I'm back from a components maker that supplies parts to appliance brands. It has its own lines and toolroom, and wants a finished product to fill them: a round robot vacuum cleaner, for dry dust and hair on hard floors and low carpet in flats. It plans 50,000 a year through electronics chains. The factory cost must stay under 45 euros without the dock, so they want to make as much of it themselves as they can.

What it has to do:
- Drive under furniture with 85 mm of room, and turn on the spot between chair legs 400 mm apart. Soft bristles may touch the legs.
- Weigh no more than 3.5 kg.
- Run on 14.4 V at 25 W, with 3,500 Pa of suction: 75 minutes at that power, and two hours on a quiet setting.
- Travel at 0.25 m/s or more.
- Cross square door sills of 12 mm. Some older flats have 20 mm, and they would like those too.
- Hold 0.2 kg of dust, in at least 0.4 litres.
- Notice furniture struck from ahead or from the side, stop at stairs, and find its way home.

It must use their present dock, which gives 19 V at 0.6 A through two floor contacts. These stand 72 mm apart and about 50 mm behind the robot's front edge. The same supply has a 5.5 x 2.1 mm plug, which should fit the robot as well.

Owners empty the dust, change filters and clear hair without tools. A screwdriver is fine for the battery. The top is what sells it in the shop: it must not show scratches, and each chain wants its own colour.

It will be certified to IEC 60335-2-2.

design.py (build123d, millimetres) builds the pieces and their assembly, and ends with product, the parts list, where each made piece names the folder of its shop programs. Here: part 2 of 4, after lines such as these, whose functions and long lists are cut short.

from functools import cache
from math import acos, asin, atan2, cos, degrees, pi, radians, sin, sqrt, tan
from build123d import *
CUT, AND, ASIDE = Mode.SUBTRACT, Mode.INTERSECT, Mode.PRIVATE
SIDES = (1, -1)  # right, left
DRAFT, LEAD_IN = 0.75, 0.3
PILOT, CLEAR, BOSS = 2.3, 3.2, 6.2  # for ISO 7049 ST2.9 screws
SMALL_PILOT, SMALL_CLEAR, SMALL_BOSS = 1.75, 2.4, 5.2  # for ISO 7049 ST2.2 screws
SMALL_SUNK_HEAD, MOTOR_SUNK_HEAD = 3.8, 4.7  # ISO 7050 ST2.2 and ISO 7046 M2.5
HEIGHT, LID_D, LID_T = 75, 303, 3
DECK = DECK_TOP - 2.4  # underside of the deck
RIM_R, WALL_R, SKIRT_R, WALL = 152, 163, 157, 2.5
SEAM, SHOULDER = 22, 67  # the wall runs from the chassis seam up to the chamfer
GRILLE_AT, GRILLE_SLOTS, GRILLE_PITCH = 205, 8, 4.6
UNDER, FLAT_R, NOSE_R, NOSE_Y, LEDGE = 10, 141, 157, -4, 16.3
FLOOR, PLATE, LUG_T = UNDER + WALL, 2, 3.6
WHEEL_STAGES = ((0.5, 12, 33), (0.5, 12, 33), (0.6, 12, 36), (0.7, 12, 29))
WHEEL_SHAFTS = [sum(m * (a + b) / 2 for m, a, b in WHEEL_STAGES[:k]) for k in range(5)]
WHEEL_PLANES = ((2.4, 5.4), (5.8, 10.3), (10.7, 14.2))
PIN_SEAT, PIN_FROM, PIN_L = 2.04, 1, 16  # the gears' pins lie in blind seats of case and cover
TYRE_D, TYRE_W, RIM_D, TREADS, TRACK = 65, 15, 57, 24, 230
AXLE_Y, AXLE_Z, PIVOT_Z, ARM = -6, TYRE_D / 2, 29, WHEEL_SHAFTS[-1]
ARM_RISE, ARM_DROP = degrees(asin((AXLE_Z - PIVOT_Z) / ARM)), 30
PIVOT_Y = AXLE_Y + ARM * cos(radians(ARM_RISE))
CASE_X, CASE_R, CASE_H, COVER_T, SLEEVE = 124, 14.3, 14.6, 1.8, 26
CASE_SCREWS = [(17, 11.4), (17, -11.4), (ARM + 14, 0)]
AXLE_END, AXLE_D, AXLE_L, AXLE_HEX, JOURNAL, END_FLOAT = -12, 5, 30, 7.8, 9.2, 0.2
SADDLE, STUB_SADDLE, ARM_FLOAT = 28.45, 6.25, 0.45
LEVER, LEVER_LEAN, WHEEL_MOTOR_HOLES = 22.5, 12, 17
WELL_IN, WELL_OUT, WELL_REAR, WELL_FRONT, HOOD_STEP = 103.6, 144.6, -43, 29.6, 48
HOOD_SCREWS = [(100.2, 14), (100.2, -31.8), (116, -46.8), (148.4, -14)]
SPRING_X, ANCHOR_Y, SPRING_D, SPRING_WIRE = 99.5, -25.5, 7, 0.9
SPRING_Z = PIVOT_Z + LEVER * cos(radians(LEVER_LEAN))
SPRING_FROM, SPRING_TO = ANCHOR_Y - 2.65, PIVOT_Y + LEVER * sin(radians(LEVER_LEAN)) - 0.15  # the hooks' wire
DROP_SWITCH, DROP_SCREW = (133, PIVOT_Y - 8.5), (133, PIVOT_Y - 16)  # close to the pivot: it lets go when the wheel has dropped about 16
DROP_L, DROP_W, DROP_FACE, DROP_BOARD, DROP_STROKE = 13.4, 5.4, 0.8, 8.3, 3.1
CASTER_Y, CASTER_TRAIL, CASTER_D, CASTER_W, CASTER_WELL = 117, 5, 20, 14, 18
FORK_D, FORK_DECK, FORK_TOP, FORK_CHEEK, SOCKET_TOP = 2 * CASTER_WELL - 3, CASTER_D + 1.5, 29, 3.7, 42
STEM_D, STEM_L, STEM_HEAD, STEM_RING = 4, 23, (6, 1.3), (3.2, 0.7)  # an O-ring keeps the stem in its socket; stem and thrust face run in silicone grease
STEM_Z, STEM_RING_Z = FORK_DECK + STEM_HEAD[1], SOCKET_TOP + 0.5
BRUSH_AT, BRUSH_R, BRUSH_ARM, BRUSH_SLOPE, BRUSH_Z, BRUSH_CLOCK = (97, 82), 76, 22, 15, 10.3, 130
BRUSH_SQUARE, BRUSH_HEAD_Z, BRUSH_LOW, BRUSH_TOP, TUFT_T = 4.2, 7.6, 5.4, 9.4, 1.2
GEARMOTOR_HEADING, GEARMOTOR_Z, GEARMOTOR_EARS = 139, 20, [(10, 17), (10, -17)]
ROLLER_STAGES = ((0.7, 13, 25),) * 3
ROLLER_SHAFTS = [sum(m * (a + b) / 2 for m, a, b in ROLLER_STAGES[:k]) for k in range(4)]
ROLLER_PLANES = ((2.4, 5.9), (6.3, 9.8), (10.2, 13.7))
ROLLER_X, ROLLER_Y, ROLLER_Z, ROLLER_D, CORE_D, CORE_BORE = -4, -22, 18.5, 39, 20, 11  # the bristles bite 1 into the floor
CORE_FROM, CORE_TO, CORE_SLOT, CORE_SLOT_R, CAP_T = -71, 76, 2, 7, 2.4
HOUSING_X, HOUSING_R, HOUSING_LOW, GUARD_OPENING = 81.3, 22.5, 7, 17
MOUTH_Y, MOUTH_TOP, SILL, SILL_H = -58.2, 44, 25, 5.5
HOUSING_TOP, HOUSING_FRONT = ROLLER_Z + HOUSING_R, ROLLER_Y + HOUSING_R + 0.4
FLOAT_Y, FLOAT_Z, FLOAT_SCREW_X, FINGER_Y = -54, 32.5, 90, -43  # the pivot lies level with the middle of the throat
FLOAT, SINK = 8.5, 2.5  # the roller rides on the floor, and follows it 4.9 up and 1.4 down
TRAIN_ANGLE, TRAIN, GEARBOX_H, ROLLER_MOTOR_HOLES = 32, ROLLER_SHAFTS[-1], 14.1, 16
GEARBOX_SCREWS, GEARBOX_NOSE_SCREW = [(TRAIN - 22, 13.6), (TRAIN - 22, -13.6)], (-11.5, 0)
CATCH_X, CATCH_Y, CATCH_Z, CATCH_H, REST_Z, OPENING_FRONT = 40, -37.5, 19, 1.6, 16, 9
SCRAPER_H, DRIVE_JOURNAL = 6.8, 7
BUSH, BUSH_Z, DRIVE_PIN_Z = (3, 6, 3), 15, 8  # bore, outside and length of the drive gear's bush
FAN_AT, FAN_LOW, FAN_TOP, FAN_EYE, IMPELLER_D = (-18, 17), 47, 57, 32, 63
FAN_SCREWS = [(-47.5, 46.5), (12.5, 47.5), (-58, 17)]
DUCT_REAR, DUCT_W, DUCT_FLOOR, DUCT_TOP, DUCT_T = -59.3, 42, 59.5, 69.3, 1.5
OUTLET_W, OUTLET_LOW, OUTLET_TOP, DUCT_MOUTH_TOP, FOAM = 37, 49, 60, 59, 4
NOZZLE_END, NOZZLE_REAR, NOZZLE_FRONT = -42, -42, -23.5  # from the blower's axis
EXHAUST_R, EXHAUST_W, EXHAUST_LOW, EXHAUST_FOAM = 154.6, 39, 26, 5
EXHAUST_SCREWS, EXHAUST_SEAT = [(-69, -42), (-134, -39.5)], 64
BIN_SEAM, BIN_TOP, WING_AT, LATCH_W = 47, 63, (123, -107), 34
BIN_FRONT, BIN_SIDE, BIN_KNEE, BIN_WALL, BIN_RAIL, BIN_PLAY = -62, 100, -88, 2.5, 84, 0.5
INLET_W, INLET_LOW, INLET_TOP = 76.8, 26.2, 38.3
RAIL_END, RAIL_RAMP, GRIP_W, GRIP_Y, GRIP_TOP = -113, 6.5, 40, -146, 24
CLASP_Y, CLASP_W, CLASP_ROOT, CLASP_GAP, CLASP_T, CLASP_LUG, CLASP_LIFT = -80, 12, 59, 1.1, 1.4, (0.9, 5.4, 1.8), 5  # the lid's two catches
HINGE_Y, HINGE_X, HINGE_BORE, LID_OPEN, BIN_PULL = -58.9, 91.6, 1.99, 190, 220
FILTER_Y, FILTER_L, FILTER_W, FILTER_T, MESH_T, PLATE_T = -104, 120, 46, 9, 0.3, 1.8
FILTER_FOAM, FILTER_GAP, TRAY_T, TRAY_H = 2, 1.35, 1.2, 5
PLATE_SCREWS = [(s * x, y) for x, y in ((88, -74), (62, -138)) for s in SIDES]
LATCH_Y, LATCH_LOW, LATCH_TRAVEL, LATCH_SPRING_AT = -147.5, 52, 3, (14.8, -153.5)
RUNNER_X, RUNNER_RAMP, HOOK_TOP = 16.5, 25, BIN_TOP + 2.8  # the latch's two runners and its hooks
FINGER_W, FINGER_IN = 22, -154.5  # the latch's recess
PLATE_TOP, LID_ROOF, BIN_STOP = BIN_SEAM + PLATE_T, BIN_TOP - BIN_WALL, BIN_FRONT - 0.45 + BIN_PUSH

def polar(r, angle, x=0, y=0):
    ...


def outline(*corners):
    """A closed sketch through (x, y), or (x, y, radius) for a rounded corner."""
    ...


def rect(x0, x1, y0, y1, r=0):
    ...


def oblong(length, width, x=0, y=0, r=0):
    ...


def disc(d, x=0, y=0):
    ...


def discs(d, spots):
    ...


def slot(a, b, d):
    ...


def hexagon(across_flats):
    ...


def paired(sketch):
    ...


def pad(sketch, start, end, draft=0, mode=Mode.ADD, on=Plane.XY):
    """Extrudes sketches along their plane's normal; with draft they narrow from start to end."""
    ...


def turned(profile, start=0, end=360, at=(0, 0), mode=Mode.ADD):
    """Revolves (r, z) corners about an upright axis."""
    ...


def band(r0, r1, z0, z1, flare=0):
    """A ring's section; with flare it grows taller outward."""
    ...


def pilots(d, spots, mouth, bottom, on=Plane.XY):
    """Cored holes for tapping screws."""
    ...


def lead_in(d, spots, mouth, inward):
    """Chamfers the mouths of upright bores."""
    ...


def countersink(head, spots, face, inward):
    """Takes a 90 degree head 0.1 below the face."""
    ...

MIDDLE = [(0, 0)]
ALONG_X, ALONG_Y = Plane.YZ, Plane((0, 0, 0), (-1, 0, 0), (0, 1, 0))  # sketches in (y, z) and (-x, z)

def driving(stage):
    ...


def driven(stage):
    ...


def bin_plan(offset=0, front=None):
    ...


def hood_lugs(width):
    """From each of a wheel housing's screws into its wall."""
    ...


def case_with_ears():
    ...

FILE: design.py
def pin_caps(shafts, top):
    """Blind seats in a gear cover."""
    pad([disc(4.6, x) for x in shafts], top, PIN_FROM + PIN_L + 1.2, DRAFT)
    pad([disc(PIN_SEAT, x) for x in shafts], 0, PIN_FROM + PIN_L + 0.1, mode=CUT)


def make_gear_cover():
    top, (_, plane_b, plane_c) = CASE_H + COVER_T, WHEEL_PLANES
    with BuildPart() as cover:
        pad(case_with_ears(), CASE_H, top)
        lips = [oblong(9, 1.2, WHEEL_SHAFTS[3] + along * 10, s * (CASE_R - 2.65)) for along in SIDES for s in SIDES]  # they locate it, clear of the third gear
        pad(lips + [oblong(1.2, 6, -CASE_R + 3.1)], CASE_H, CASE_H - 0.3)
        pad(disc(6.1), top, top + 4, DRAFT)
        pad(disc(2.6), CASE_H, top + 2.5, mode=CUT)
        pad(disc(2.6, -2.7), CASE_H, WHEEL_PLANES[0][1] + 2, DRAFT)  # keeps the pinion on its shaft
        thrust = list(zip(WHEEL_SHAFTS[1:4], (plane_b[1] + END_FLOAT, plane_c[1] + END_FLOAT, plane_c[1] + END_FLOAT)))
        for x, face in thrust:
            pad(disc(4.4, x), CASE_H, face, DRAFT)
        pin_caps(WHEEL_SHAFTS[1:4], top)
        for x, face in thrust:
            lead_in(PIN_SEAT, [(x, 0)], face, 1)
        # the axle's outer bearing stands outside, and leaves the third gear its room
        pad(disc(AXLE_D + 3.6, ARM), top, AXLE_END + AXLE_L + 0.2, DRAFT)
        pad([disc(AXLE_D + 0.1, ARM), *discs(SMALL_CLEAR, CASE_SCREWS)], 0, top + 4, mode=CUT)
        lead_in(AXLE_D + 0.1, [(ARM, 0)], CASE_H, 1)
    return cover.part


def keyed_bore(d):
    """A motor shaft with its flat."""
    return disc(d) - rect(d / 2 - 0.4, d, -d, d)


def pinion(stage, plane, shaft):
    with BuildPart() as gear:
        pad(driving(stage), *plane)
        pad(keyed_bore(shaft - 0.06), *plane, mode=CUT)
        lead_in(shaft - 0.06, MIDDLE, plane[0], 1)
    return gear.part


def compound_gear(stage_in, plane_in, stage_out, plane_out):
    with BuildPart() as gear:
        pad(driven(stage_in), *plane_in)
        pad(driving(stage_out), *((plane_in[1], plane_out[1]) if plane_out > plane_in else (plane_out[0], plane_in[0])))
        pad(disc(2.15), 0, 20, mode=CUT)
        lead_in(2.15, MIDDLE, min(plane_in[0], plane_out[0]), 1)
    return gear.part


def make_wheel_pinion():
    return pinion(WHEEL_STAGES[0], (WHEEL_PLANES[0][0], WHEEL_PLANES[0][1] + 1.5), 2)


def make_first_gear():
    return compound_gear(WHEEL_STAGES[0], WHEEL_PLANES[0], WHEEL_STAGES[1], WHEEL_PLANES[1])


def make_second_gear():
    return compound_gear(WHEEL_STAGES[1], (WHEEL_PLANES[1][0], WHEEL_PLANES[1][1] - 0.7), WHEEL_STAGES[2], WHEEL_PLANES[2])


def make_third_gear():
    return compound_gear(WHEEL_STAGES[2], WHEEL_PLANES[2], WHEEL_STAGES[3], WHEEL_PLANES[1])


AXLE_THREAD = 6


def make_wheel_axle():
    with BuildPart() as axle:
        r, end = AXLE_D / 2, AXLE_END + AXLE_L
        turned([(1.5, AXLE_END), (r, AXLE_END), (r, end - 0.5), (r - 0.4, end), (0, end), (0, AXLE_END + AXLE_THREAD + 2), (1.5, AXLE_END + AXLE_THREAD + 1)])
    return axle.part


def make_axle_gear():
    """Gear, inner journal and the wheel's hexagon, moulded over the steel axle."""
    low, top = WHEEL_PLANES[1]
    with BuildPart() as gear:
        pad(driven(WHEEL_STAGES[3]), low, top)
        pad(disc(14.5) - disc(AXLE_D + 3), top, top - 2, mode=CUT)
        pad(disc(JOURNAL), low, 0)
        pad(hexagon(AXLE_HEX), 0, AXLE_END, 0.55)
        chamfer(gear.edges().group_by(Axis.Z)[0], LEAD_IN)
        pad(disc(AXLE_D), AXLE_END, top, mode=CUT)
    return gear.part


WHEEL_MID = TRACK / 2 - CASE_X


@cache
def make_wheel():
    r, half, web, hub = RIM_D / 2, TYRE_W / 2, AXLE_END - WHEEL_MID, -END_FLOAT - WHEEL_MID  # the hub's end is the thrust face against the gear case
    with BuildPart() as wheel:
        turned([(CLEAR / 2, web - 1.8), (r - 1.9, web - 1.8), (r - 1.8, -half), (r - 0.15, -half), (r, 0), (r - 0.15, half), (r - 1.7, half), (r - 1.9, web),
                (6.6, web), (6.4, hub), (CLEAR / 2, hub)])
        pad([Rot(0, 0, 60 * k) * rect(5, r - 1, -0.65, 0.65) for k in range(6)], web, web + 6, DRAFT)
        pad(hexagon(AXLE_HEX - 0.06), hub, web, 0.55, CUT)  # the screw draws it tight on the taper
        pad(hexagon(AXLE_HEX + 2 * LEAD_IN), hub, hub - 0.4, 45, CUT)
    return wheel.part


def make_tyre():
    r, half = RIM_D / 2, TYRE_W / 2
    with BuildPart() as tyre:
        turned([(r, 0), (r - 0.15, -half), (TYRE_D / 2 - 0.8, -half), (TYRE_D / 2 - 0.1, -half + 1), (TYRE_D / 2, 0), (TYRE_D / 2 - 0.1, half - 1), (TYRE_D / 2 - 0.8, half), (r - 0.15, half)])
        for s in SIDES:  # two staggered rows of blocks
            pad([Rot(0, 0, 360 / TREADS * (k + s / 4)) * rect(TYRE_D / 2 - 1.9, TYRE_D / 2 + 1, -1.5, 1.5) for k in range(TREADS)], s * half, s * 0.6, 1, CUT)
    return tyre.part


def motor_case(d, length, boss, shaft, holes, screw):
    """A brushed can motor: face at z = 0, can below it."""
    with BuildPart() as can:
        turned([(0, 1.6), (boss / 2, 1.6), (boss / 2, 0), (d / 2, 0, 0.8), (d / 2, -length, 0.8), (0, -length)])
        pad(disc(d - 5), -4, -length + 3, mode=CUT)
        pad(disc(shaft + 0.06), 2, -length, mode=CUT)
        pad(discs(screw, [(0, s * holes / 2) for s in SIDES]), 0, -3.5, mode=CUT)
    return can.part


def motor_rotor(d, length, shaft, reach, tail):
    with BuildPart() as rotor:
        pad(disc(shaft), 2, -length - tail)
        pad(keyed_bore(shaft), 2, reach)
        pad(disc(d - 6), -4.2, -length + 3.2)
    return rotor.part


WHEEL_MOTOR, ROLLER_MOTOR = (24.4, 31), (27.7, 38)  # diameter and length of sizes 370 and 385


def make_wheel_motor():
    d, length = WHEEL_MOTOR
    with BuildPart() as motor:
        add(motor_case(d, length, 6.4, 2, WHEEL_MOTOR_HOLES, 3))
        pad(disc(d) - disc(4), -length, -length - 1.6)  # Hall board and its two sockets
        pad([oblong(10, 3.5, 0, s * 9) for s in SIDES], -length - 1.6, -length - 6)
    return motor.part


def make_wheel_rotor():
    with BuildPart() as rotor:
        add(motor_rotor(*WHEEL_MOTOR, 2, 7.5, 5))
        pad(disc(13), -WHEEL_MOTOR[1] - 2.4, -WHEEL_MOTOR[1] - 5)  # encoder magnet
    return rotor.part


def case_top(y):
    """Height of the gear case's back with the wheel fully in."""
    return PIVOT_Z + (CASE_R - 0.15) / cos(radians(ARM_RISE)) + (PIVOT_Y - y) * tan(radians(ARM_RISE))


DROP_Z, BRACKET_FRONT = case_top(DROP_SWITCH[1]), PIVOT_Y - 5.9


def hood_room():
    """Beside the gear case, the end of the front wall is the arm's inward thrust stop."""
    side = outline((WELL_REAR + 1.8, PIVOT_Z - 1), (WELL_FRONT - 1.7, PIVOT_Z - 1), (WELL_FRONT - 2.2, TYRE_D + 1.6, 31), (WELL_REAR + 2.3, TYRE_D + 1.6, 31))
    dome = pad(side, WELL_IN, CASE_X + 2, mode=ASIDE, on=ALONG_X) & pad(rect(WELL_IN + 2.2, CASE_X + 1.2, -60, 60), PIVOT_Z - 1, DECK, 0.55, ASIDE)
    return dome + pad(rect(CASE_X - ARM_FLOAT, WELL_OUT - 1.8, WELL_REAR + 1.8, BRACKET_FRONT + 0.2), PIVOT_Z - 1, HOOD_STEP, 0.55, ASIDE)


@cache
def make_right_wheel_housing():
    lean = 90 + ARM_DROP - LEVER_LEAN  # the lever meets the cap here when the wheel is fully out
    stop = [polar(1.97, lean + 90, *polar(r, lean, PIVOT_Y, PIVOT_Z)) for r in (0, LEVER - 3)]
    with BuildPart() as hood:
        pad(outline((WELL_REAR, PIVOT_Z), (WELL_FRONT, PIVOT_Z), (WELL_FRONT - 0.5, TYRE_D + 3.4, 32.8), (WELL_REAR + 0.5, TYRE_D + 3.4, 32.8)), WELL_IN, CASE_X + 4, on=ALONG_X)
        pad(rect(WELL_IN, CASE_X + 3.2, -60, 60), PIVOT_Z, DECK, 0.55, AND)
        pad(rect(CASE_X - 3.3, WELL_OUT, WELL_REAR, WELL_FRONT - 0.2), PIVOT_Z, HOOD_STEP + 1.8, 0.55)
        # caps of the two bearings
        cap = pad(outline((WELL_FRONT - 8, PIVOT_Z), (stop[0][0] - 1, PIVOT_Z), polar(4, lean, *stop[0]), stop[1], (WELL_FRONT - 8, stop[1][1] + 4)), WELL_IN, WELL_IN + 3, mode=ASIDE, on=ALONG_X)
        add(cap & pad(rect(WELL_IN, WELL_IN + 2.6, -60, 60), PIVOT_Z, DECK, 0.55, ASIDE))
        pad(outline((WELL_OUT, WELL_FRONT - 2), (WELL_OUT, PIVOT_Y + 5.6), (WELL_OUT - 3.8, PIVOT_Y + 5.6), (WELL_OUT - 3.8, PIVOT_Y - 5.6), (WELL_OUT - 1.8, PIVOT_Y - 5.6), (WELL_OUT - 1.8, WELL_FRONT - 2)),
            PIVOT_Z, PIVOT_Z + 6, 0.55)
        # screw lugs, spring anchor and the switch's bracket
        pad(hood_lugs(7), PIVOT_Z, PIVOT_Z + LUG_T, DRAFT)
        pad(rect(SPRING_X - 2.6, WELL_IN + 1.5, ANCHOR_Y - 2.9, ANCHOR_Y + 2.9), PIVOT_Z, SPRING_Z - 1, 0.55)
        pad(outline((SPRING_X - 2, ANCHOR_Y + 2), (SPRING_X + 0.2, ANCHOR_Y + 2), (WELL_IN + 1.6, ANCHOR_Y + 15), (WELL_IN + 0.6, ANCHOR_Y + 17.4)), PIVOT_Z, SPRING_Z - 5, 0.55)
        pad(disc(4.4, SPRING_X, ANCHOR_Y), SPRING_Z - 1, SPRING_Z + 5, 0.55)
        pad(rect(SPRING_X - 0.7, WELL_IN - 0.1, ANCHOR_Y - 1.1, ANCHOR_Y + 1.1), PIVOT_Z, SPRING_Z - 3, 0.55, CUT)
        pad(rect(CASE_X + 0.3, WELL_OUT, WELL_FRONT - 2, BRACKET_FRONT), PIVOT_Z, HOOD_STEP + 1.8, 0.55)
        add(hood_room(), mode=CUT)
        for end in (DROP_Z + DROP_BOARD, DROP_Z + DROP_BOARD - 6.4):
            pad(disc(SMALL_BOSS, *DROP_SCREW), HOOD_STEP, end, DRAFT)
        pilots(SMALL_PILOT, [DROP_SCREW], DROP_Z + DROP_BOARD, DROP_Z + DROP_BOARD - 5.8)
        pad(oblong(12, 2, CASE_X + 7, AXLE_Y + 1), HOOD_STEP + 1, case_top(AXLE_Y))  # the arm bears here under the robot's weight
        pad(disc(SADDLE, PIVOT_Y, PIVOT_Z), WELL_IN - 1, CASE_X, mode=CUT, on=ALONG_X)
        pad(disc(STUB_SADDLE, PIVOT_Y, PIVOT_Z), WELL_OUT - 5, WELL_OUT + 1, mode=CUT, on=ALONG_X)
        pad(discs(CLEAR, HOOD_SCREWS), PIVOT_Z, PIVOT_Z + LUG_T, mode=CUT)
        pad(oblong(DROP_L + 0.3, DROP_W + 2.3, DROP_SWITCH[0], DROP_SWITCH[1] + 1), HOOD_STEP, HOOD_STEP + 5, mode=CUT)
    return hood.part


def make_left_wheel_housing():
    with BuildPart() as hood:
        add(make_right_wheel_housing().mirror(Plane.YZ))
    return hood.part


def make_arm_spring():
    length, r = SPRING_TO - SPRING_FROM, (SPRING_D - SPRING_WIRE) / 2
    with BuildPart() as spring:
        pad(disc(SPRING_D) - disc(SPRING_D - 2 * SPRING_WIRE), 2 * r - 0.4, length - 2 * r + 0.4)
        hooks = [disc(SPRING_D, 0, z) - disc(SPRING_D - 2 * SPRING_WIRE, 0, z) for z in (r, length - r)]
        pad(hooks + [oblong(2 * r, 0.7, 0, z) for z in (2 * r, length - 2 * r)], -SPRING_WIRE / 2, SPRING_WIRE / 2, on=Plane.XZ)
        pad(disc(2 * SPRING_D), 0, length, mode=AND)
    return spring.part


def make_drop_switch():
    """A microswitch under its board, plunger down."""
    hole = DROP_SCREW[1] - DROP_SWITCH[1]
    with BuildPart() as switch:
        pad(oblong(DROP_L, DROP_W), DROP_FACE, DROP_BOARD)
        pad(rect(-7.5, 7.5, hole - 3, 3.5, 1) - disc(SMALL_CLEAR, 0, hole), DROP_BOARD, DROP_BOARD + 1.2)
        pad(oblong(3, 1.4), 0, 7, mode=CUT)
    return switch.part


def make_drop_plunger():
    with BuildPart() as plunger:
        pad(outline((-0.65, 6.4), (-0.65, 0, 0.6), (0.65, 0, 0.6), (0.65, 6.4)), -1.45, 1.45, on=ALONG_X)
    return plunger.part


# Caster and side brushes

CASTER_AXLE_L = 20


def axle_hole():
    """The axle is pressed in to a step; the small hole behind it takes a punch."""
    at, out = (-CASTER_TRAIL, CASTER_D / 2), CASTER_W / 2 + 0.3 + FORK_CHEEK
    return [pad(disc(2.94, *at), -CASTER_AXLE_L / 2, out, mode=ASIDE, on=ALONG_X), pad(disc(2, *at), -out, 0, mode=ASIDE, on=ALONG_X), pad(disc(4, *at), out, out - 0.6, 45, ASIDE, ALONG_X)]


def make_caster_fork():
    axle, half, deck = CASTER_D / 2, CASTER_W / 2 + 0.3, FORK_DECK
    with BuildPart() as fork:
        cheek = outline((-CASTER_TRAIL - 7, deck), (-CASTER_TRAIL - 3.5, axle - 3.5, 3), (-CASTER_TRAIL + 3.5, axle - 3.5, 3), (10, deck))
        for s in SIDES:
            add(pad(cheek, s * half, s * (half + FORK_CHEEK + 1), mode=ASIDE, on=ALONG_X) & pad(rect(s * half, s * (half + FORK_CHEEK), -20, 20), deck, 0, DRAFT, ASIDE))
        pad(disc(FORK_D), deck, deck + 2)
        pad(disc(STEM_D + 4.4), deck + 2, FORK_TOP, DRAFT)
        pad(disc(STEM_D - 0.08), deck, FORK_TOP, mode=CUT)
        pad(disc(STEM_HEAD[0] + 0.4), deck, STEM_Z, mode=CUT)  # the stem's head stops here
        lead_in(STEM_D - 0.08, MIDDLE, STEM_Z, 1)
        add(axle_hole(), mode=CUT)
    return fork.part


def make_caster_roller():
    r, half = CASTER_D / 2, CASTER_W / 2
    with BuildPart() as roller:
        turned([(1.6, LEAD_IN - half), (1.6 + LEAD_IN, -half), (3.2, -half), (3.4, -1), (r - 2.8, -1), (r - 2.6, -half), (r - 1.2, -half), (r + 0.2, 0, 10), (r - 1.2, half), (r - 2.6, half), (r - 2.8, 1), (3.4, 1), (3.2, half),
                (1.6 + LEAD_IN, half), (1.6, half - LEAD_IN)])
    return roller.part


def headed_profile(d, length, head):
    """A pin whose head bears on z = 0."""
    r, (wide, high) = d / 2, head
    return [(0, -length), (r - 0.3, -length), (r, -length + 0.5), (r, 0), (wide / 2, 0), (wide / 2, high - 0.3), (wide / 2 - 0.3, high), (0, high)]


STEM_GROOVE = (STEM_Z - STEM_RING_Z - 0.5, STEM_Z - STEM_RING_Z + 0.5)


def make_caster_stem():
    with BuildPart() as stem:
        turned(headed_profile(STEM_D, STEM_L, STEM_HEAD))
        turned(band(STEM_RING[0] / 2, STEM_D, *STEM_GROOVE), mode=CUT)
    return stem.part


def make_caster_ring():
    bore, cord = STEM_RING
    with BuildPart() as ring:
        Torus((bore + cord) / 2, cord / 2)
    return ring.part


def make_side_gearmotor():
    """A flat worm and spur gearbox with a size 130 motor lying behind it."""
    with BuildPart() as unit:
        pad(slot((0, 0), (12, 0), 24), 0, 13)
        pad(slot(*GEARMOTOR_EARS, 7.5), 4, 6)
        pad(oblong(20, 15, 0, 8.5, 5), 18, 48, on=ALONG_X)
        pad(disc(6.2, 0, 8.5), 48, 49.5, on=ALONG_X)
        pad(disc(11), 0, -3)
        pad(discs(CLEAR, GEARMOTOR_EARS), 0, 10, mode=CUT)
        pad(disc(6.1), -3, 11, mode=CUT)
        pad(disc(19), 2, 6, mode=CUT)
    return unit.part


def make_side_output():
    head, half = BRUSH_HEAD_Z - GEARMOTOR_Z, BRUSH_SQUARE / 2
    barb = [(half, -4), (half, head), (half + 0.4, head - 0.4), (half - 0.3, head - 2.2)]
    with BuildPart() as shaft:
        pad(disc(6), 10.9, -4)
        pad(disc(18), 2.1, 5.9)
        pad(outline(*barb, *[(-x, z) for x, z in reversed(barb)]), -half, half, on=ALONG_Y)
        pad(oblong(1.6, 2 * BRUSH_SQUARE), -6, head - 3, mode=CUT)  # split, so that it snaps through the brush's hub
    return shaft.part


def brush_height(r):
    return BRUSH_Z - r * tan(radians(BRUSH_SLOPE))

@cache
def make_bristles(bent=True):
    """One tuft, fanned out beyond its root in the arm. Free, its tip would stand 10 below the floor; the floor bends its outer third flat."""
    root, fan, half = BRUSH_ARM - 9, [], TUFT_T / 2
    for k in range(-2, 3):
        fan += [(BRUSH_ARM + 3, 0.62 * k - 0.25), (BRUSH_R, 1.4 * k - 0.5), (BRUSH_R, 1.4 * k + 0.5), (BRUSH_ARM + 3, 0.62 * k + 0.25)]
    knee = (BRUSH_Z - half) / tan(radians(BRUSH_SLOPE))
    line = [(root, brush_height(root), 0), *([(knee, half, 90), (BRUSH_R, half, 0)] if bent else [(BRUSH_R, brush_height(BRUSH_R), 0)])]
    with BuildPart() as tuft:
        pad(outline(*[(r, z + half, bend) for r, z, bend in line], *[(r, z - half, bend) for r, z, bend in reversed(line)]), -5, 5, on=Plane.XZ)
        pad(outline((root, -1.5), (BRUSH_ARM + 1, -1.5), *fan, (BRUSH_ARM + 1, 1.5), (root, 1.5)), -BRUSH_R, BRUSH_Z, mode=AND)
    return tuft.part


def tufts(bent=True):
    return [Rot(0, 0, turn) * make_bristles(bent) for turn in (0, 180)]


def brush_recess():
    """Room for the head of the gear motor's shaft."""
    return pad(oblong(BRUSH_SQUARE + 1.3, BRUSH_SQUARE + 0.4), BRUSH_LOW, BRUSH_HEAD_Z - 0.1, 1, ASIDE)


@cache
def make_brush_hub():
    """The rigid core that takes the torque and the snap; its wings key it in the rubber."""
    top, socket = GEARMOTOR_Z - 4.2, BRUSH_SQUARE + 0.22
    with BuildPart() as hub:
        pad(disc(9.2), BRUSH_LOW, top, 1)
        pad([Rot(0, 0, turn) * slot((-8, 0), (8, 0), 4) for turn in (0, 90)], BRUSH_LOW, BRUSH_LOW + 1.8, 1)
        pad(oblong(socket, socket), top, BRUSH_LOW, 0.55, CUT)
        pad(oblong(socket + 0.8, socket + 0.8), top, top - 0.8, 30, CUT)
        add(brush_recess(), mode=CUT)
    return hub.part


def make_side_brush():
    flat = [(BRUSH_Z - z) / tan(radians(BRUSH_SLOPE)) for z in (BRUSH_LOW + 1.6, BRUSH_TOP - 1.6)]
    with BuildPart() as arms:
        turned([(4, BRUSH_LOW), (flat[0], BRUSH_LOW), (BRUSH_ARM, brush_height(BRUSH_ARM) - 1.6), (BRUSH_ARM, brush_height(BRUSH_ARM) + 1.6), (flat[1], BRUSH_TOP), (4, BRUSH_TOP)])
        pad(disc(24) + [Rot(0, 0, turn) * outline((5, -5), (BRUSH_ARM + 1, -2.7), (BRUSH_ARM + 1, 2.7), (5, 5)) for turn in (0, 180)], 0, UNDER, mode=AND)
        add([make_brush_hub(), *tufts(bent=False)], mode=CUT)
    return arms.part


# Roller module, built about its own middle

GEARBOX_PLACE = Location(Plane((HOUSING_X, *polar(TRAIN, TRAIN_ANGLE, ROLLER_Y, ROLLER_Z)), (0, -cos(radians(TRAIN_ANGLE)), -sin(radians(TRAIN_ANGLE))), (1, 0, 0)))
HOUSING_BOSSES = [tuple((GEARBOX_PLACE * Pos(*spot)).position)[1:] for spot in GEARBOX_SCREWS]


def housing_body(wall):
    """The tunnel over the roller and its throat; with a wall, the room inside."""
    low, rear = HOUSING_LOW - wall, MOUTH_Y - 1
    side = outline((rear, low), (HOUSING_FRONT - wall, low), (HOUSING_FRONT - wall - 0.4, HOUSING_TOP - wall, HOUSING_R - wall - 0.2), (rear, HOUSING_TOP - wall))
    plan = rect(-HOUSING_X + wall * 1.2, HOUSING_X - wall * 1.2, MOUTH_Y - wall, 20)
    return pad(side, -90, 90, mode=ASIDE, on=ALONG_X) & pad(plan, low, HOUSING_TOP + 1, 0.55, ASIDE)


def housing_slots():
    return [pad(outline((ROLLER_Y - 4.3, 0), (ROLLER_Y + 4.3, 0), (ROLLER_Y + 4.1, ROLLER_Z + 4.05), (ROLLER_Y - 4.1, ROLLER_Z + 4.05)), -HOUSING_X - 1, -HOUSING_X + 4, mode=ASIDE, on=ALONG_X),
            pad(slot((ROLLER_Y, 0), (ROLLER_Y, ROLLER_Z), 10.6), HOUSING_X - 4, HOUSING_X + 1, mode=ASIDE, on=ALONG_X)]


LUG_Z = FLOAT_Z + (OPENING_FRONT + 2 - FLOAT_Y) * sin(radians(SINK)) - (FLOAT_Z - REST_Z) * cos(radians(SINK))


@cache
def make_roller_housing():
    with BuildPart() as housing:
        add(housing_body(0))
        flange = outline((MOUTH_Y, HOUSING_TOP - 1), (MOUTH_Y + 2.3, HOUSING_TOP - 1), (MOUTH_Y + 2.2, MOUTH_TOP), (MOUTH_Y, MOUTH_TOP))  # the throat's seal lands on it
        add(pad(flange, -90, 90, mode=ASIDE, on=ALONG_X) & pad(rect(-HOUSING_X, HOUSING_X, MOUTH_Y, 20), HOUSING_LOW, MOUTH_TOP, 0.55, ASIDE))
        for s in SIDES:
            pad(disc(7, FLOAT_Y, FLOAT_Z), s * (HOUSING_X - 1), s * (HOUSING_X + 0.6), on=ALONG_X)
            pad(disc(4.4, FLOAT_Y, FLOAT_Z), s * HOUSING_X, s * (HOUSING_X + 4), on=ALONG_X)
        (y0, z0), (y1, z1) = sorted(HOUSING_BOSSES)
        pad([slot((y0, z0), (y0, z0 - 6), SMALL_BOSS), slot((y1, z1), (y1 - 5, z1), SMALL_BOSS)], HOUSING_X - 8.5, HOUSING_X, on=ALONG_X)
        # catches for the guard, and the lug that it hangs on when the robot is lifted
        pad([place * rect(-1.2, CATCH_H, -width / 2, width / 2) for place, width, *_ in guard_hooks()], HOUSING_LOW, CATCH_Z, DRAFT)
        pad(rect(-70, -60, HOUSING_FRONT - 1, OPENING_FRONT + 4), LUG_Z, LUG_Z + 2)
        add([housing_body(1.8), *housing_slots()], mode=CUT)
        pad(discs(SMALL_PILOT, HOUSING_BOSSES), HOUSING_X, HOUSING_X - 7.2, mode=CUT, on=ALONG_X)
    return housing.part


FINGER_Z = FLOAT_Z + (HOUSING_TOP - FLOAT_Z) / cos(radians(FLOAT)) + (FINGER_Y - FLOAT_Y) * tan(radians(FLOAT))


def make_right_pivot_cap():
    """Shuts the pivot's saddle; its finger ends the housing's float."""
    with BuildPart() as cap:
        pad(rect(82.2, FLOAT_SCREW_X + 3.8, FLOAT_Y - 4, FLOAT_Y + 7, 1), FLOAT_Z, FLOAT_Z + LUG_T, DRAFT)
        pad(rect(82.2, 85.6, FLOAT_Y, FINGER_Y), FLOAT_Z, FINGER_Z + 3, DRAFT)
        pad(rect(75, 84, FINGER_Y - 6, FINGER_Y), FINGER_Z, FINGER_Z + 3, DRAFT)
        pad(disc(4.7, FLOAT_Y, FLOAT_Z), 81, 85.8, mode=CUT, on=ALONG_X)
        pad(disc(CLEAR, FLOAT_SCREW_X, FLOAT_Y), FLOAT_Z, FLOAT_Z + LUG_T, mode=CUT)
    return cap.part


def make_left_pivot_cap():
    with BuildPart() as cap:
        add(make_right_pivot_cap().mirror(Plane.YZ))
    return cap.part


def gearbox_outline(inset=0):
    return [slot((2, 0), (TRAIN, 0), 24.4 - 2 * inset), disc(29 - 2 * inset)]


def gearbox_with_ears():
    return gearbox_outline() + discs(SMALL_BOSS + 1.4, GEARBOX_SCREWS)


def make_roller_gear_case():
    floor, screws = 2, [(0, s * ROLLER_MOTOR_HOLES / 2) for s in SIDES]
    with BuildPart() as case:
        pad(gearbox_with_ears(), 0, GEARBOX_H, DRAFT)
        pad(gearbox_outline(1.7), GEARBOX_H, floor, DRAFT, CUT)
        pad(disc(SMALL_BOSS, *GEARBOX_NOSE_SCREW), floor, GEARBOX_H, DRAFT)
        pad(disc(10.4, TRAIN), 0, -2.4)
        for x, (low, _) in zip(ROLLER_SHAFTS[1:3], ROLLER_PLANES):
            pad(disc(4.4, x), floor, low - 0.2, DRAFT)
        pad([disc(10.1), *discs(2.7, screws)], 0, floor, mode=CUT)  # size 385 motor face
        countersink(MOTOR_SUNK_HEAD, screws, floor, -1)  # the heads lie below the pinion
        pad([disc(PIN_SEAT, x) for x in ROLLER_SHAFTS[1:3]], PIN_FROM, GEARBOX_H, mode=CUT)
        pad(disc(DRIVE_JOURNAL + 0.25, TRAIN), -3, GEARBOX_H, mode=CUT)
        lead_in(DRIVE_JOURNAL + 0.25, [(TRAIN, 0)], floor, -1)
        for x, (low, _) in zip(ROLLER_SHAFTS[1:3], ROLLER_PLANES):
            lead_in(PIN_SEAT, [(x, 0)], low - 0.2, -1)
        pad(discs(SMALL_CLEAR + 0.35, GEARBOX_SCREWS), GEARBOX_H, 0, DRAFT, CUT)
        pilots(SMALL_PILOT, [GEARBOX_NOSE_SCREW], GEARBOX_H, floor)
    return case.part


def make_roller_gear_cover():
    top, mouth = GEARBOX_H + COVER_T, BUSH_Z + BUSH[2] + 0.2
    with BuildPart() as cover:
        pad(gearbox_with_ears(), GEARBOX_H, top)
        pad(disc(4.4, ROLLER_SHAFTS[1]), GEARBOX_H, ROLLER_PLANES[1][1] + 0.2, DRAFT)
        pad(disc(2.6, -3), GEARBOX_H, ROLLER_PLANES[0][1] + 2, DRAFT)  # keeps the pinion on its shaft
        pin_caps(ROLLER_SHAFTS[1:3], top)
        pad(disc(BUSH[1] + 3.6, TRAIN), top, mouth, DRAFT)
        pad(disc(BUSH[1] - 0.05, TRAIN), BUSH_Z, mouth, mode=CUT)
        pad([disc(BUSH[0] + 1, TRAIN), *discs(SMALL_CLEAR, [*GEARBOX_SCREWS, GEARBOX_NOSE_SCREW])], 0, top, mode=CUT)
        lead_in(PIN_SEAT, [(ROLLER_SHAFTS[1], 0)], ROLLER_PLANES[1][1] + 0.2, 1)
        lead_in(PIN_SEAT, [(ROLLER_SHAFTS[2], 0)], GEARBOX_H, 1)
        lead_in(BUSH[1] - 0.05, [(TRAIN, 0)], mouth, -1)
    return cover.part


def make_roller_bush():
    bore, outside, length = BUSH
    with BuildPart() as bush:
        pad(disc(outside) - disc(bore + 0.03), 0, length)
        chamfer(bush.edges().filter_by(GeomType.CIRCLE), 0.15)
    return bush.part


def make_roller_pinion():
    return pinion(ROLLER_STAGES[0], (ROLLER_PLANES[0][0], ROLLER_PLANES[0][1] + 1.5), 2.3)


def make_roller_gear():
    return compound_gear(ROLLER_STAGES[0], ROLLER_PLANES[0], ROLLER_STAGES[1], ROLLER_PLANES[1])


DRIVE_SQUARE = 4.8


def make_roller_drive_gear():
    low, top = ROLLER_PLANES[2]
    with BuildPart() as gear:
        pad(driven(ROLLER_STAGES[2]), low, top)
        pad(disc(DRIVE_JOURNAL + 0.2), low, 2.4, 0.55)
        pad(disc(DRIVE_JOURNAL), 2.4, -2.6)
        pad(oblong(DRIVE_SQUARE, DRIVE_SQUARE), -2.6, -7.7, 1)
        chamfer(gear.edges().group_by(Axis.Z)[0], LEAD_IN)
        pad(disc(2.6), -8, DRIVE_PIN_Z - 1.5, DRAFT, CUT)
        pad(disc(BUSH[0] - 0.06), DRIVE_PIN_Z, top, mode=CUT)  # takes the steel pin that runs in the cover's bush
        lead_in(BUSH[0] - 0.06, MIDDLE, top, -1)
    return gear.part


def make_roller_motor():
    return motor_case(*ROLLER_MOTOR, 10, 2.3, ROLLER_MOTOR_HOLES, 2.5)


def make_roller_rotor():
    return motor_rotor(*ROLLER_MOTOR, 2.3, 8, 0)


ROLLER_PLACE = Location(Plane((0, ROLLER_Y, ROLLER_Z), (0, -cos(radians(TRAIN_ANGLE)), -sin(radians(TRAIN_ANGLE))), (1, 0, 0)))


def core_section():
    return disc(CORE_D) - [oblong(CORE_BORE, CORE_BORE, r=1), *[Rot(0, 0, 90 * k) * rect(CORE_SLOT_R, CORE_D, -CORE_SLOT / 2, CORE_SLOT / 2) for k in range(4)]]


def make_roller_core():
    with BuildPart() as core:
        pad(core_section(), CORE_FROM, CORE_TO)
    return core.part


def make_bristle_row():
    """Tufts on a backing strip, leaning into a V."""
    count, length = 24, CORE_TO - CORE_FROM
    with BuildPart() as row:
        pad(rect(CORE_SLOT_R, CORE_D / 2 + 1, -CORE_SLOT / 2 + 0.02, CORE_SLOT / 2 - 0.02), CORE_FROM, CORE_TO)
        for k in range(count):
            lean, z = 100 * abs((k + 0.5) / count - 0.5) - 25, CORE_FROM + length * (k + 0.5) / count
            pad(outline((CORE_D / 2 + 0.5, -0.9), polar(ROLLER_D / 2, lean - 4), polar(ROLLER_D / 2, lean + 4), (CORE_D / 2 + 0.5, 0.9)), z - 1.8, z + 1.8)
    return row.part


def make_roller_blade():
    with BuildPart() as blade:
        pad(rect(0, CORE_TO - CORE_FROM, 0, ROLLER_D / 2 - 0.5 - CORE_SLOT_R), 0, CORE_SLOT)
    return blade.part


def end_cap(bore, floor, draft):
    with BuildPart() as cap:
        pad(disc(CORE_D + 2), 0, CAP_T)
        pad(oblong(CORE_BORE - 0.04, CORE_BORE - 0.04, r=1.2), 0, -8, 0.55)
        chamfer(cap.edges().group_by(Axis.Z)[0], 0.5)
        pad(bore, floor, CAP_T, draft, CUT)
        chamfer(cap.faces().sort_by(Axis.Z)[-1].inner_wires()[0].edges(), LEAD_IN)
    return cap.part


def make_drive_cap():
    return end_cap(oblong(DRIVE_SQUARE + 0.45, DRIVE_SQUARE + 0.45), -8, 0.55)


BEARING_FROM, BEARING_L, BEARING_BORE_L = CORE_FROM - CAP_T - 1, 9.5, 7.5
ROLLER_PIN_D, ROLLER_PIN_L, ROLLER_PIN_HEAD = 3, 16, (5, 1.2)
ROLLER_PIN_AT = BEARING_FROM - BEARING_BORE_L - END_FLOAT


def make_idle_cap():
    return end_cap(disc(ROLLER_PIN_D - 0.05), CORE_FROM - ROLLER_PIN_AT - ROLLER_PIN_L, 0)


def make_roller_pin():
    """Its head keeps the bearing on the roller."""
    with BuildPart() as pin:
        turned(headed_profile(ROLLER_PIN_D, ROLLER_PIN_L, ROLLER_PIN_HEAD))
    return pin.part


def make_felt_washer():
    with BuildPart() as washer:
        pad(disc(10) - disc(3), 0, 1)
    return washer.part


def make_roller_bearing():
    with BuildPart() as block:
        pad(oblong(8.1, 8.1, r=1.5), 0, BEARING_L, 0.55)
        pad(disc(ROLLER_PIN_D + 0.15), 0, BEARING_L, mode=CUT)
        pad(disc(ROLLER_PIN_HEAD[0] + 0.5), BEARING_BORE_L, BEARING_L, mode=CUT)
        lead_in(ROLLER_PIN_D + 0.15, MIDDLE, BEARING_BORE_L, -1)
    return block.part


GUARD_LOW, GUARD_REAR, HOOK_FACE = HOUSING_LOW - 2, -43, CATCH_H + 0.2
SKID_ROOT, SKID_TIP, SKID_W, SKID_ANGLE = HOOK_FACE + 2.1, 11, 10, 20  # the release tabs turn up as skids, which lift the floating head onto a sill
SKID_RISE = (SKID_TIP - SKID_ROOT) * tan(radians(SKID_ANGLE))


def guard_hooks():
    """Where each hook stands (facing +x at the origin), its width, the length of its foot, its barb and the slope of its holding face.
    The front ones are square, and let go when their tabs are pulled down; the side ones then pull off."""
    front = [(Pos(s * CATCH_X, HOUSING_FRONT) * Rot(0, 0, 90), 8, 22, 1.2, 0) for s in SIDES]
    return front + [(Pos(s * HOUSING_X, CATCH_Y) * Rot(0, 0, 90 - 90 * s), 4, 4.4, 0.8, 40) for s in SIDES]


def hook_side(barb, slope):
    edge, rise, seat = CATCH_H - (CATCH_Z - HOUSING_LOW) * tan(radians(DRAFT)), tan(radians(slope)), CATCH_Z + 0.05
    tip, top = seat + barb * rise, seat + barb * rise + 3.3
    return outline((HOOK_FACE + 0.15, HOUSING_LOW), (HOOK_FACE + 1.6, HOUSING_LOW), (HOOK_FACE + 1.4, top), (HOOK_FACE, top),
                   (edge - barb, tip + 0.4), (edge - barb, tip), (HOOK_FACE, seat - (HOOK_FACE - edge) * rise))


def skid_side():
    return outline((SKID_ROOT, GUARD_LOW), (SKID_TIP, GUARD_LOW + SKID_RISE), (SKID_TIP, HOUSING_LOW + SKID_RISE), (SKID_ROOT, HOUSING_LOW))


def ramp_side():
    foot = ROLLER_Y - GUARD_OPENING - 0.5
    return [(foot, HOUSING_LOW), (MOUTH_Y + 2, SILL), (MOUTH_Y + 0.15, SILL), (MOUTH_Y + 0.08, SILL - SILL_H), (MOUTH_Y + 1.9, SILL - SILL_H), (MOUTH_Y + 2.4, SILL - 2.8), (GUARD_REAR, HOUSING_LOW),
            (GUARD_REAR + 0.05, GUARD_LOW - 1), (GUARD_REAR + 1.2, GUARD_LOW - 1), (foot, GUARD_LOW + 0.2)]


@cache
def make_roller_guard():
    lug = BEARING_FROM - BEARING_L - 0.2
    with BuildPart() as guard:
        pad([rect(-HOUSING_X, HOUSING_X - 0.2, GUARD_REAR + 0.3, HOUSING_FRONT), rect(lug - 2, -HOUSING_X + 1, ROLLER_Y - 4, ROLLER_Y + 4)], GUARD_LOW, HOUSING_LOW)
        pad(rect(CORE_FROM - CAP_T - 3, CORE_TO + 1, ROLLER_Y - GUARD_OPENING, ROLLER_Y + GUARD_OPENING, 2), GUARD_LOW, HOUSING_LOW, mode=CUT)
        add(pad(outline(*ramp_side()), -HOUSING_X, HOUSING_X, mode=ASIDE, on=ALONG_X) & pad(rect(-HOUSING_X + 2.5, HOUSING_X - 2.5, -70, 0), 0, SILL + 1, DRAFT, ASIDE))
        # posts that shut the end slots and hold the bearing in
        pad(rect(-HOUSING_X + 0.1, -HOUSING_X + 2, ROLLER_Y - 4, ROLLER_Y + 4), HOUSING_LOW, ROLLER_Z - 4.1, DRAFT)
        pad(rect(HOUSING_X - 2, HOUSING_X - 0.3, ROLLER_Y - 5, ROLLER_Y + 5), HOUSING_LOW, ROLLER_Z - 5.4, DRAFT)
        pad(rect(lug - 2, lug + 0.1, ROLLER_Y - 4, ROLLER_Y + 4), HOUSING_LOW, ROLLER_Z + 3, DRAFT)
        for place, width, foot, barb, slope in guard_hooks():
            pad(place * rect(-1, SKID_ROOT, -foot / 2 - 2, foot / 2 + 2), GUARD_LOW, HOUSING_LOW)
            pad(place * rect(-0.15, HOOK_FACE + 0.19, -foot / 2, foot / 2), GUARD_LOW, HOUSING_LOW, 1, CUT)
            add(place * (pad(hook_side(barb, slope), -width, width, mode=ASIDE, on=Plane.XZ) & pad(oblong(10, width), HOUSING_LOW, CATCH_Z + 5, DRAFT, ASIDE)))
            if not slope:  # the tab twists the foot; a lip inside the housing's wall keeps the guard from sliding forward
                add(place * (pad(skid_side(), -SKID_W, SKID_W, mode=ASIDE, on=Plane.XZ) & pad(oblong(2 * SKID_TIP, SKID_W, r=1), 0, CATCH_Z, mode=ASIDE)))
                pad(place * rect(-3.3, -1.95, -foot / 2, foot / 2), HOUSING_LOW, HOUSING_LOW + 2.5, 3)
    return guard.part


def make_scraper():
    with BuildPart() as lip:
        pad(oblong(2 * HOUSING_X - 10, SCRAPER_H), 0, 1.5)
    return lip.part


# Blower and duct

def scroll(inset):
    """The volute grows clockwise from its tongue and blows out to the left."""
    spiral = [polar(34.2 + 7.8 * k / 16 - inset, 230 - 20 * k) for k in range(17)]
    volute = Face(Wire([Edge.make_spline(spiral[::-1]), Edge.make_line(spiral[0], spiral[-1])]))
    return volute + rect(NOZZLE_END - inset, 0, NOZZLE_REAR + inset, NOZZLE_FRONT - inset)


def make_blower():
    height, ears = FAN_TOP - FAN_LOW, [(x - FAN_AT[0], y - FAN_AT[1]) for x, y in FAN_SCREWS]
    with BuildPart() as blower:
        pad(scroll(0), 0, height)
        pad([slot((0.8 * x, 0.8 * y), (x, y), 8) for x, y in ears], height - 2, height)
        pad(disc(28), 0, -14)
        pad(scroll(1.2), 1.2, height - 1.2, mode=CUT)
        pad([disc(FAN_EYE), *discs(CLEAR, ears)], height - 2, height, mode=CUT)
        pad(disc(22), -2, -11, mode=CUT)
        pad(disc(3.06), 2, -13, mode=CUT)
    return blower.part


def make_impeller():
    top, r = FAN_TOP - FAN_LOW - 1.6, IMPELLER_D / 2
    with BuildPart() as impeller:
        pad(disc(IMPELLER_D), 1.6, 2.4)
        pad(disc(IMPELLER_D) - disc(FAN_EYE - 2), top - 0.8, top)
        vane = outline(polar(FAN_EYE / 2, 0), polar(r - 7, 32), polar(r - 0.3, 52), polar(r - 0.3, 55), polar(r - 7.6, 34), polar(FAN_EYE / 2 - 0.4, 3))
        pad([Rot(0, 0, 40 * k) * vane for k in range(9)], 2.4, top - 0.8)
        pad(disc(8), 2.4, 5, 20)
        pad(disc(3), 2, -12.9)
        pad(disc(21), -2.2, -10.8)
    return impeller.part


def duct_plan(inset=0):
    w, rear, right, front = DUCT_W - inset, DUCT_REAR + inset, FAN_AT[0] + 23 - inset, FAN_AT[1] + 23 - inset
    return outline((-w, rear), (w, rear), (w, -44 - inset / 3, 8 - inset), (right, 6 - inset / 3, 20 + inset), (right, front, 22 - inset), (-w, front, 22 - inset))


def under_duct(drop=0):
    """All below the duct's floor, which ramps up from the bin's outlet to the blower's eye."""
    line = [(-80, OUTLET_LOW - drop), (-54 + drop / 5, OUTLET_LOW - drop), (-30 + drop / 5, DUCT_FLOOR - drop), (80, DUCT_FLOOR - drop)]
    return pad(outline(*line, (80, 0), (-80, 0)), -90, 90, mode=ASIDE, on=ALONG_X)


def duct_ears():
    return [slot(spot, ((spot[0] + FAN_AT[0]) / 2, (spot[1] + FAN_AT[1]) / 2), 8) for spot in FAN_SCREWS]


def duct_room():
    return [pad(duct_plan(DUCT_T), OUTLET_LOW - 1, DUCT_TOP - DUCT_T, DRAFT, ASIDE), pad(rect(-OUTLET_W, OUTLET_W, DUCT_REAR - 1, DUCT_REAR + 3), OUTLET_LOW - 1, DUCT_MOUTH_TOP, 0.55, ASIDE)]


def make_duct():
    with BuildPart() as duct:
        pad(duct_plan(), OUTLET_LOW, DUCT_TOP, DRAFT)
        pad(duct_ears(), DUCT_FLOOR, DUCT_FLOOR + 1.8)
        add([*duct_room(), under_duct()], mode=CUT)
        pad(discs(CLEAR, FAN_SCREWS), DUCT_FLOOR, DUCT_TOP, mode=CUT)
    return duct.part


def make_duct_floor():
    with BuildPart() as floor:
        pad(duct_plan() + duct_ears(), OUTLET_LOW - 5, DUCT_TOP)
        add(under_duct() - under_duct(DUCT_T), mode=AND)
        pad(discs(7, FAN_SCREWS), DUCT_FLOOR - 1, FAN_TOP)
        pad([disc(FAN_EYE, *FAN_AT), *discs(CLEAR, FAN_SCREWS)], FAN_TOP, DUCT_TOP, mode=CUT)
    return floor.part


def gasket(outer, inner, thickness=FOAM):
    with BuildPart() as seal:
        pad(outer - inner, 0, thickness)
    return seal.part


def make_blower_gasket():
    return gasket(disc(FAN_EYE + 10), disc(FAN_EYE), 1.5)


# Lip seals: width and height of the opening that the cuff is glued in, the cuff's length, and the free lip's reach and flare
DUCT_SEAL = (2 * OUTLET_W, DUCT_MOUTH_TOP - OUTLET_LOW, DUCT_T, 4.2, 2.5)
THROAT_SEAL = (2 * INLET_W, INLET_TOP - INLET_LOW, BIN_WALL, 7, 4)
SEAL_CUFF_T, SEAL_CORNER = 1, 1.5  # the slanted lip is 0.86 thick


def funnel(width, height, cuff, reach, flare, inset=0):
    opening = oblong(width - 2 * inset, height - 2 * inset, r=SEAL_CORNER - inset)
    lip = pad(opening, 0, reach, mode=ASIDE).solid()
    return [pad(opening, 0, -cuff, mode=ASIDE), lip.draft(lip.faces() - lip.faces().filter_by(Plane.XY), Plane.XY, -degrees(atan2(flare, reach)))]


def lip_seal(size):
    """Rubber of 35 Shore A, drawn free: the two seals push the bin with under 3 N together, and suction presses their lips on."""
    with BuildPart() as seal:
        add(funnel(*size))
        add(funnel(*size, inset=SEAL_CUFF_T), mode=CUT)
    return seal.part


def make_duct_gasket():
    return lip_seal(DUCT_SEAL)


def make_throat_gasket():
    """The roller housing presses it by 2.8, and still by 1.2 at the sill when it floats right up."""
    return lip_seal(THROAT_SEAL)


def exhaust_plan(over=0):
    """From the blower's nozzle, behind the left wheel, to the grille."""
    x, front, rear = FAN_AT[0] + NOZZLE_END, FAN_AT[1] + NOZZLE_FRONT + 2.1, FAN_AT[1] + NOZZLE_REAR - 2.1
    at_wall = lambda r, side: polar(side * EXHAUST_W / 2, GRILLE_AT + 90, *polar(r, GRILLE_AT))
    mouth = [at_wall(EXHAUST_R - 6.5, -1), at_wall(EXHAUST_R + over, -1), at_wall(EXHAUST_R + over, 1), at_wall(EXHAUST_R - 6.5, 1)]
    return outline((x + 4, front), (x - 6, front), (-94, -31.5), (-103, -41.4), (-120, -43.6), *mouth, (-103.6, -55.3), (-88, -55.3), (x - 2, rear), (x + 4, rear))


def over_exhaust_floor(drop=0):
    """All above the duct's floor, which ramps down to the grille's slots."""
    high, low = FAN_LOW + 1.2 - drop, EXHAUST_LOW - drop
    return pad(outline((0, high), (-113 + drop / 2, high), (-129 + drop / 2, low), (-170, low), (-170, HEIGHT), (0, HEIGHT)), -10, 100, mode=ASIDE, on=Plane.XZ)


def exhaust_room():
    return pad(Face(exhaust_plan(over=4).outer_wire().offset_2d(-DUCT_T, kind=Kind.INTERSECTION)), DECK, SEAM, 0.55, ASIDE) & over_exhaust_floor()


def nozzle_notch():
    """It comes down over the blower's nozzle with the top shell."""
    x, y = FAN_AT
    return pad(rect(x + NOZZLE_END - 0.35, x + NOZZLE_END + 10, y + NOZZLE_REAR - 0.6, y + NOZZLE_FRONT + 0.6), FAN_LOW - 1, FAN_TOP + 0.3, 1.5, ASIDE)


def exhaust_sockets():
    return pad(discs(SMALL_BOSS + 0.4, EXHAUST_SCREWS), DECK, EXHAUST_SEAT, DRAFT, ASIDE)


def make_exhaust_duct():
    """A trough under the top shell, whose deck is its roof."""
    with BuildPart() as duct:
        pad(exhaust_plan(), DECK, SEAM, 0.55)
        add(over_exhaust_floor(DUCT_T), mode=AND)
        pad([slot(spot, polar(3, toward, *spot), SMALL_BOSS + 3.2) for spot, toward in zip(EXHAUST_SCREWS, (135, 270))], DECK, EXHAUST_SEAT - 1.8, DRAFT)
        add([exhaust_room(), nozzle_notch(), exhaust_sockets()], mode=CUT)
        pad(discs(SMALL_CLEAR, EXHAUST_SCREWS), EXHAUST_SEAT - 1.8, EXHAUST_SEAT, mode=CUT)
    return duct.part


EXHAUST_FOAM_H = 44


def make_exhaust_foam():
    """Open-cell: it muffles the blower, and shuts the gap between duct and grille."""
    with BuildPart() as foam:
        pad(oblong(EXHAUST_W + 1, EXHAUST_FOAM_H, r=1), 0, EXHAUST_FOAM)
    return foam.part


# Bin

def bin_body(wall):
    """The tub, with rebates for the rails and a grip under its rear edge; with a wall, the room inside."""
    low, r, top, ramp = UNDER + wall, WALL_R - 0.2 - wall, FLOOR + 0.05 + wall, BIN_FRONT - RAIL_RAMP - wall / 4
    drum = turned([(0, low), (FLAT_R - 0.15 * wall, low), (r - 0.35, 17 + 0.75 * wall), (r, BIN_SEAM), (0, BIN_SEAM)], mode=ASIDE)
    side = pad(outline((-170, 0), (BIN_FRONT, 0), (BIN_FRONT, top + (BIN_FRONT - ramp) * tan(radians(30))), (ramp, top), (-170, top)), -150, 150, mode=ASIDE, on=ALONG_X)
    rails = side & pad(paired(rect(BIN_RAIL - 0.5 - wall, 150, -175, 0)), 0, SEAM, DRAFT, ASIDE)
    grip = pad(rect(-GRIP_W / 2 - wall, GRIP_W / 2 + wall, -175, GRIP_Y + wall, 3 + wall), UNDER - 1, GRIP_TOP + wall, DRAFT, ASIDE)
    if not wall:
        grip &= pad(disc(2 * (WALL_R - BIN_WALL - 0.4)), UNDER - 1, GRIP_TOP, DRAFT, ASIDE)
    return (drum & pad(bin_plan(-wall), BIN_SEAM, UNDER - 1, DRAFT, ASIDE)) - rails - grip


def knuckle(web):
    return disc(5.4, HINGE_Y, BIN_SEAM) + rect(BIN_FRONT - 1, HINGE_Y, BIN_SEAM, BIN_SEAM + web)


@cache
def make_bin():
    with BuildPart() as tub:
        add(bin_body(0))
        add(bin_body(BIN_WALL), mode=CUT)
        pad(oblong(2 * INLET_W, INLET_TOP - INLET_LOW, -ROLLER_X, (INLET_LOW + INLET_TOP) / 2, SEAL_CORNER), BIN_FRONT + 1, BIN_FRONT - 4, mode=CUT, on=ALONG_Y)
        proud, long, high = CLASP_LUG
        pad(paired(rect(BIN_SIDE - 1, BIN_SIDE + proud, CLASP_Y - long / 2, CLASP_Y + long / 2)), BIN_SEAM - high, BIN_SEAM)  # for the lid's catches
        bracket = knuckle(-2.7) + outline((HINGE_Y, BIN_SEAM - 2.7), (BIN_FRONT - 1, BIN_SEAM - 2.7), (BIN_FRONT - 1, BIN_SEAM - 6.5))
        for s in SIDES:  # hinges, in line with the side walls
            pad(bracket, s * (HINGE_X + 0.3), s * (HINGE_X + 8), on=ALONG_X)
            pad(disc(HINGE_BORE, HINGE_Y, BIN_SEAM), s * HINGE_X, s * (HINGE_X + 9), mode=CUT, on=ALONG_X)
    return tub.part


def lid_body(wall, top=None):
    r, top = WALL_R - 0.2 - wall, top or BIN_TOP - wall
    plan = pad(bin_plan(-wall), BIN_SEAM, top, DRAFT, ASIDE)
    if top > BIN_TOP - 3:
        plan = plan.fillet(3.2 - wall, [e for e in plan.edges().group_by(Axis.Z)[-1] if 105 < abs(e.center().X) < 130])
    return plan & turned([(0, BIN_SEAM), (r, BIN_SEAM), (r - 0.25, BIN_TOP), (0, BIN_TOP)], mode=ASIDE)


def lid_notches():
    """The air outlet in front; behind, the latch's window and the slots for its runners."""
    outlet = pad([rect(-OUTLET_W, OUTLET_W, BIN_FRONT - 4, BIN_FRONT + 1)], BIN_SEAM, OUTLET_TOP, DRAFT, ASIDE)
    window = pad(rect(-LATCH_W / 2 - 0.5, LATCH_W / 2 + 0.5, -170, FINGER_IN + 1.1), BIN_SEAM, BIN_TOP, DRAFT, ASIDE)
    runner = pad(rect(RUNNER_X - 0.3, LATCH_W / 2 + 2.3, -170, LATCH_Y), LID_ROOF, BIN_TOP, DRAFT, ASIDE) & lid_body(BIN_WALL, BIN_TOP)
    return outlet, window, *paired(runner)


CLASP_IN, CLASP_SEAT = BIN_SIDE + CLASP_GAP, BIN_SEAM - CLASP_LUG[2] - 0.05
CLASP_OUT, CLASP_TIP = CLASP_IN + CLASP_T, CLASP_SEAT - 5.5


def clasp_legs(side):
    """A section drawn along the right catch, less the window between its two legs."""
    window = pad(oblong(16, CLASP_LUG[1] + 1, BIN_SIDE, CLASP_Y), BIN_TOP, CLASP_SEAT, DRAFT, ASIDE)
    return (pad(side, 0, 170, mode=ASIDE, on=Plane.XZ) & pad(oblong(20, CLASP_W, BIN_SIDE, CLASP_Y), CLASP_TIP, BIN_TOP, 0.55, ASIDE)) - window


def clasp_gap():
    return clasp_legs(outline((BIN_SIDE - 0.45, CLASP_TIP), (CLASP_OUT + 0.1, CLASP_TIP), (CLASP_IN + 0.1, CLASP_SEAT - 2.5), (CLASP_IN - 0.1, CLASP_ROOT), (BIN_SIDE - 0.2, CLASP_ROOT)))


def clasp():
    """The lid's right catch: two legs, a square barb between them, and a tab that a fingertip pulls outward."""
    tip = BIN_SIDE + 0.1
    legs = outline((BIN_SIDE - 0.4, CLASP_ROOT + 2), (CLASP_OUT - 0.15, CLASP_ROOT + 2), (CLASP_OUT + 0.1, CLASP_SEAT - 3), (CLASP_OUT + 1.3, CLASP_TIP), (BIN_SIDE, CLASP_TIP))
    barb = outline((tip, CLASP_SEAT), (CLASP_OUT - 0.5, CLASP_SEAT), (CLASP_OUT - 0.5, CLASP_SEAT - 2.5), (CLASP_IN + 0.1, CLASP_SEAT - 2.5), (tip, CLASP_SEAT - 0.4))
    return clasp_legs(legs) - clasp_gap() + pad(barb, -CLASP_Y - CLASP_LUG[1] / 2, -CLASP_Y + CLASP_LUG[1] / 2, mode=ASIDE, on=Plane.XZ)


@cache
def make_bin_lid():
    side, high, past = LATCH_W / 2 + 2.3, BIN_TOP - 1.5 - BIN_SEAM, radians(LID_OPEN - 180)
    heel = (HINGE_Y - BIN_FRONT + high * (tan(radians(DRAFT)) - sin(past))) / cos(past) + 0.15  # folded right back, the lid lies on the tub with these ribs
    with BuildPart() as lid:
        add(lid_body(0))
        add([lid_body(BIN_WALL), *lid_notches()], mode=CUT)
        # latch pocket, bosses, catches and hinge
        pocket = outline((-side - 1.6, -161), (-side, -161), (-side, LATCH_Y), (side, LATCH_Y), (side, -161), (side + 1.6, -161), (side + 1.6, LATCH_Y + 1.8), (-side - 1.6, LATCH_Y + 1.8))
        pad([pocket, *discs(SMALL_BOSS, PLATE_SCREWS)], LID_ROOF, PLATE_TOP, DRAFT)
        pilots(SMALL_PILOT, PLATE_SCREWS, PLATE_TOP, LID_ROOF)
        add(paired(clasp_gap()), mode=CUT)
        add(paired(clasp()))
        pad(paired(rect(HINGE_X - 2.6, HINGE_X, BIN_FRONT - 1.5, HINGE_Y + heel)), BIN_SEAM + 1.5, BIN_SEAM + high, DRAFT)
        for s in SIDES:
            pad(knuckle(2.7), s * (HINGE_X - 8), s * HINGE_X, on=ALONG_X)
            pad(disc(2.2, HINGE_Y, BIN_SEAM), s * (HINGE_X - 9), s * (HINGE_X + 1), mode=CUT, on=ALONG_X)
    return lid.part


def plate_plan(inset):
    return bin_plan(-inset) & disc(2 * (WALL_R - 0.2 - inset))


def plate_tongues():
    """The floors of the air outlet and of the latch's window."""
    return [rect(-OUTLET_W + 0.2, OUTLET_W - 0.2, BIN_FRONT - 7, BIN_FRONT), rect(-LATCH_W / 2, LATCH_W / 2, -170, -155)]


def filter_plan(grow=0):
    return oblong(FILTER_L + 2 * grow, FILTER_W + 2 * grow, r=max(2 + grow, 1))


def filter_pocket():
    """A step for the frame, the bore that the filter's foam rim seals in, and the window above it."""
    steps = ((FILTER_GAP + TRAY_T + 0.3, TRAY_H + 0.2), (FILTER_GAP + 0.1, FILTER_T), (-3, FILTER_T + 1.5))
    return [pad(Pos(0, FILTER_Y) * filter_plan(grow), BIN_SEAM, BIN_SEAM + depth, DRAFT, ASIDE) for grow, depth in steps]
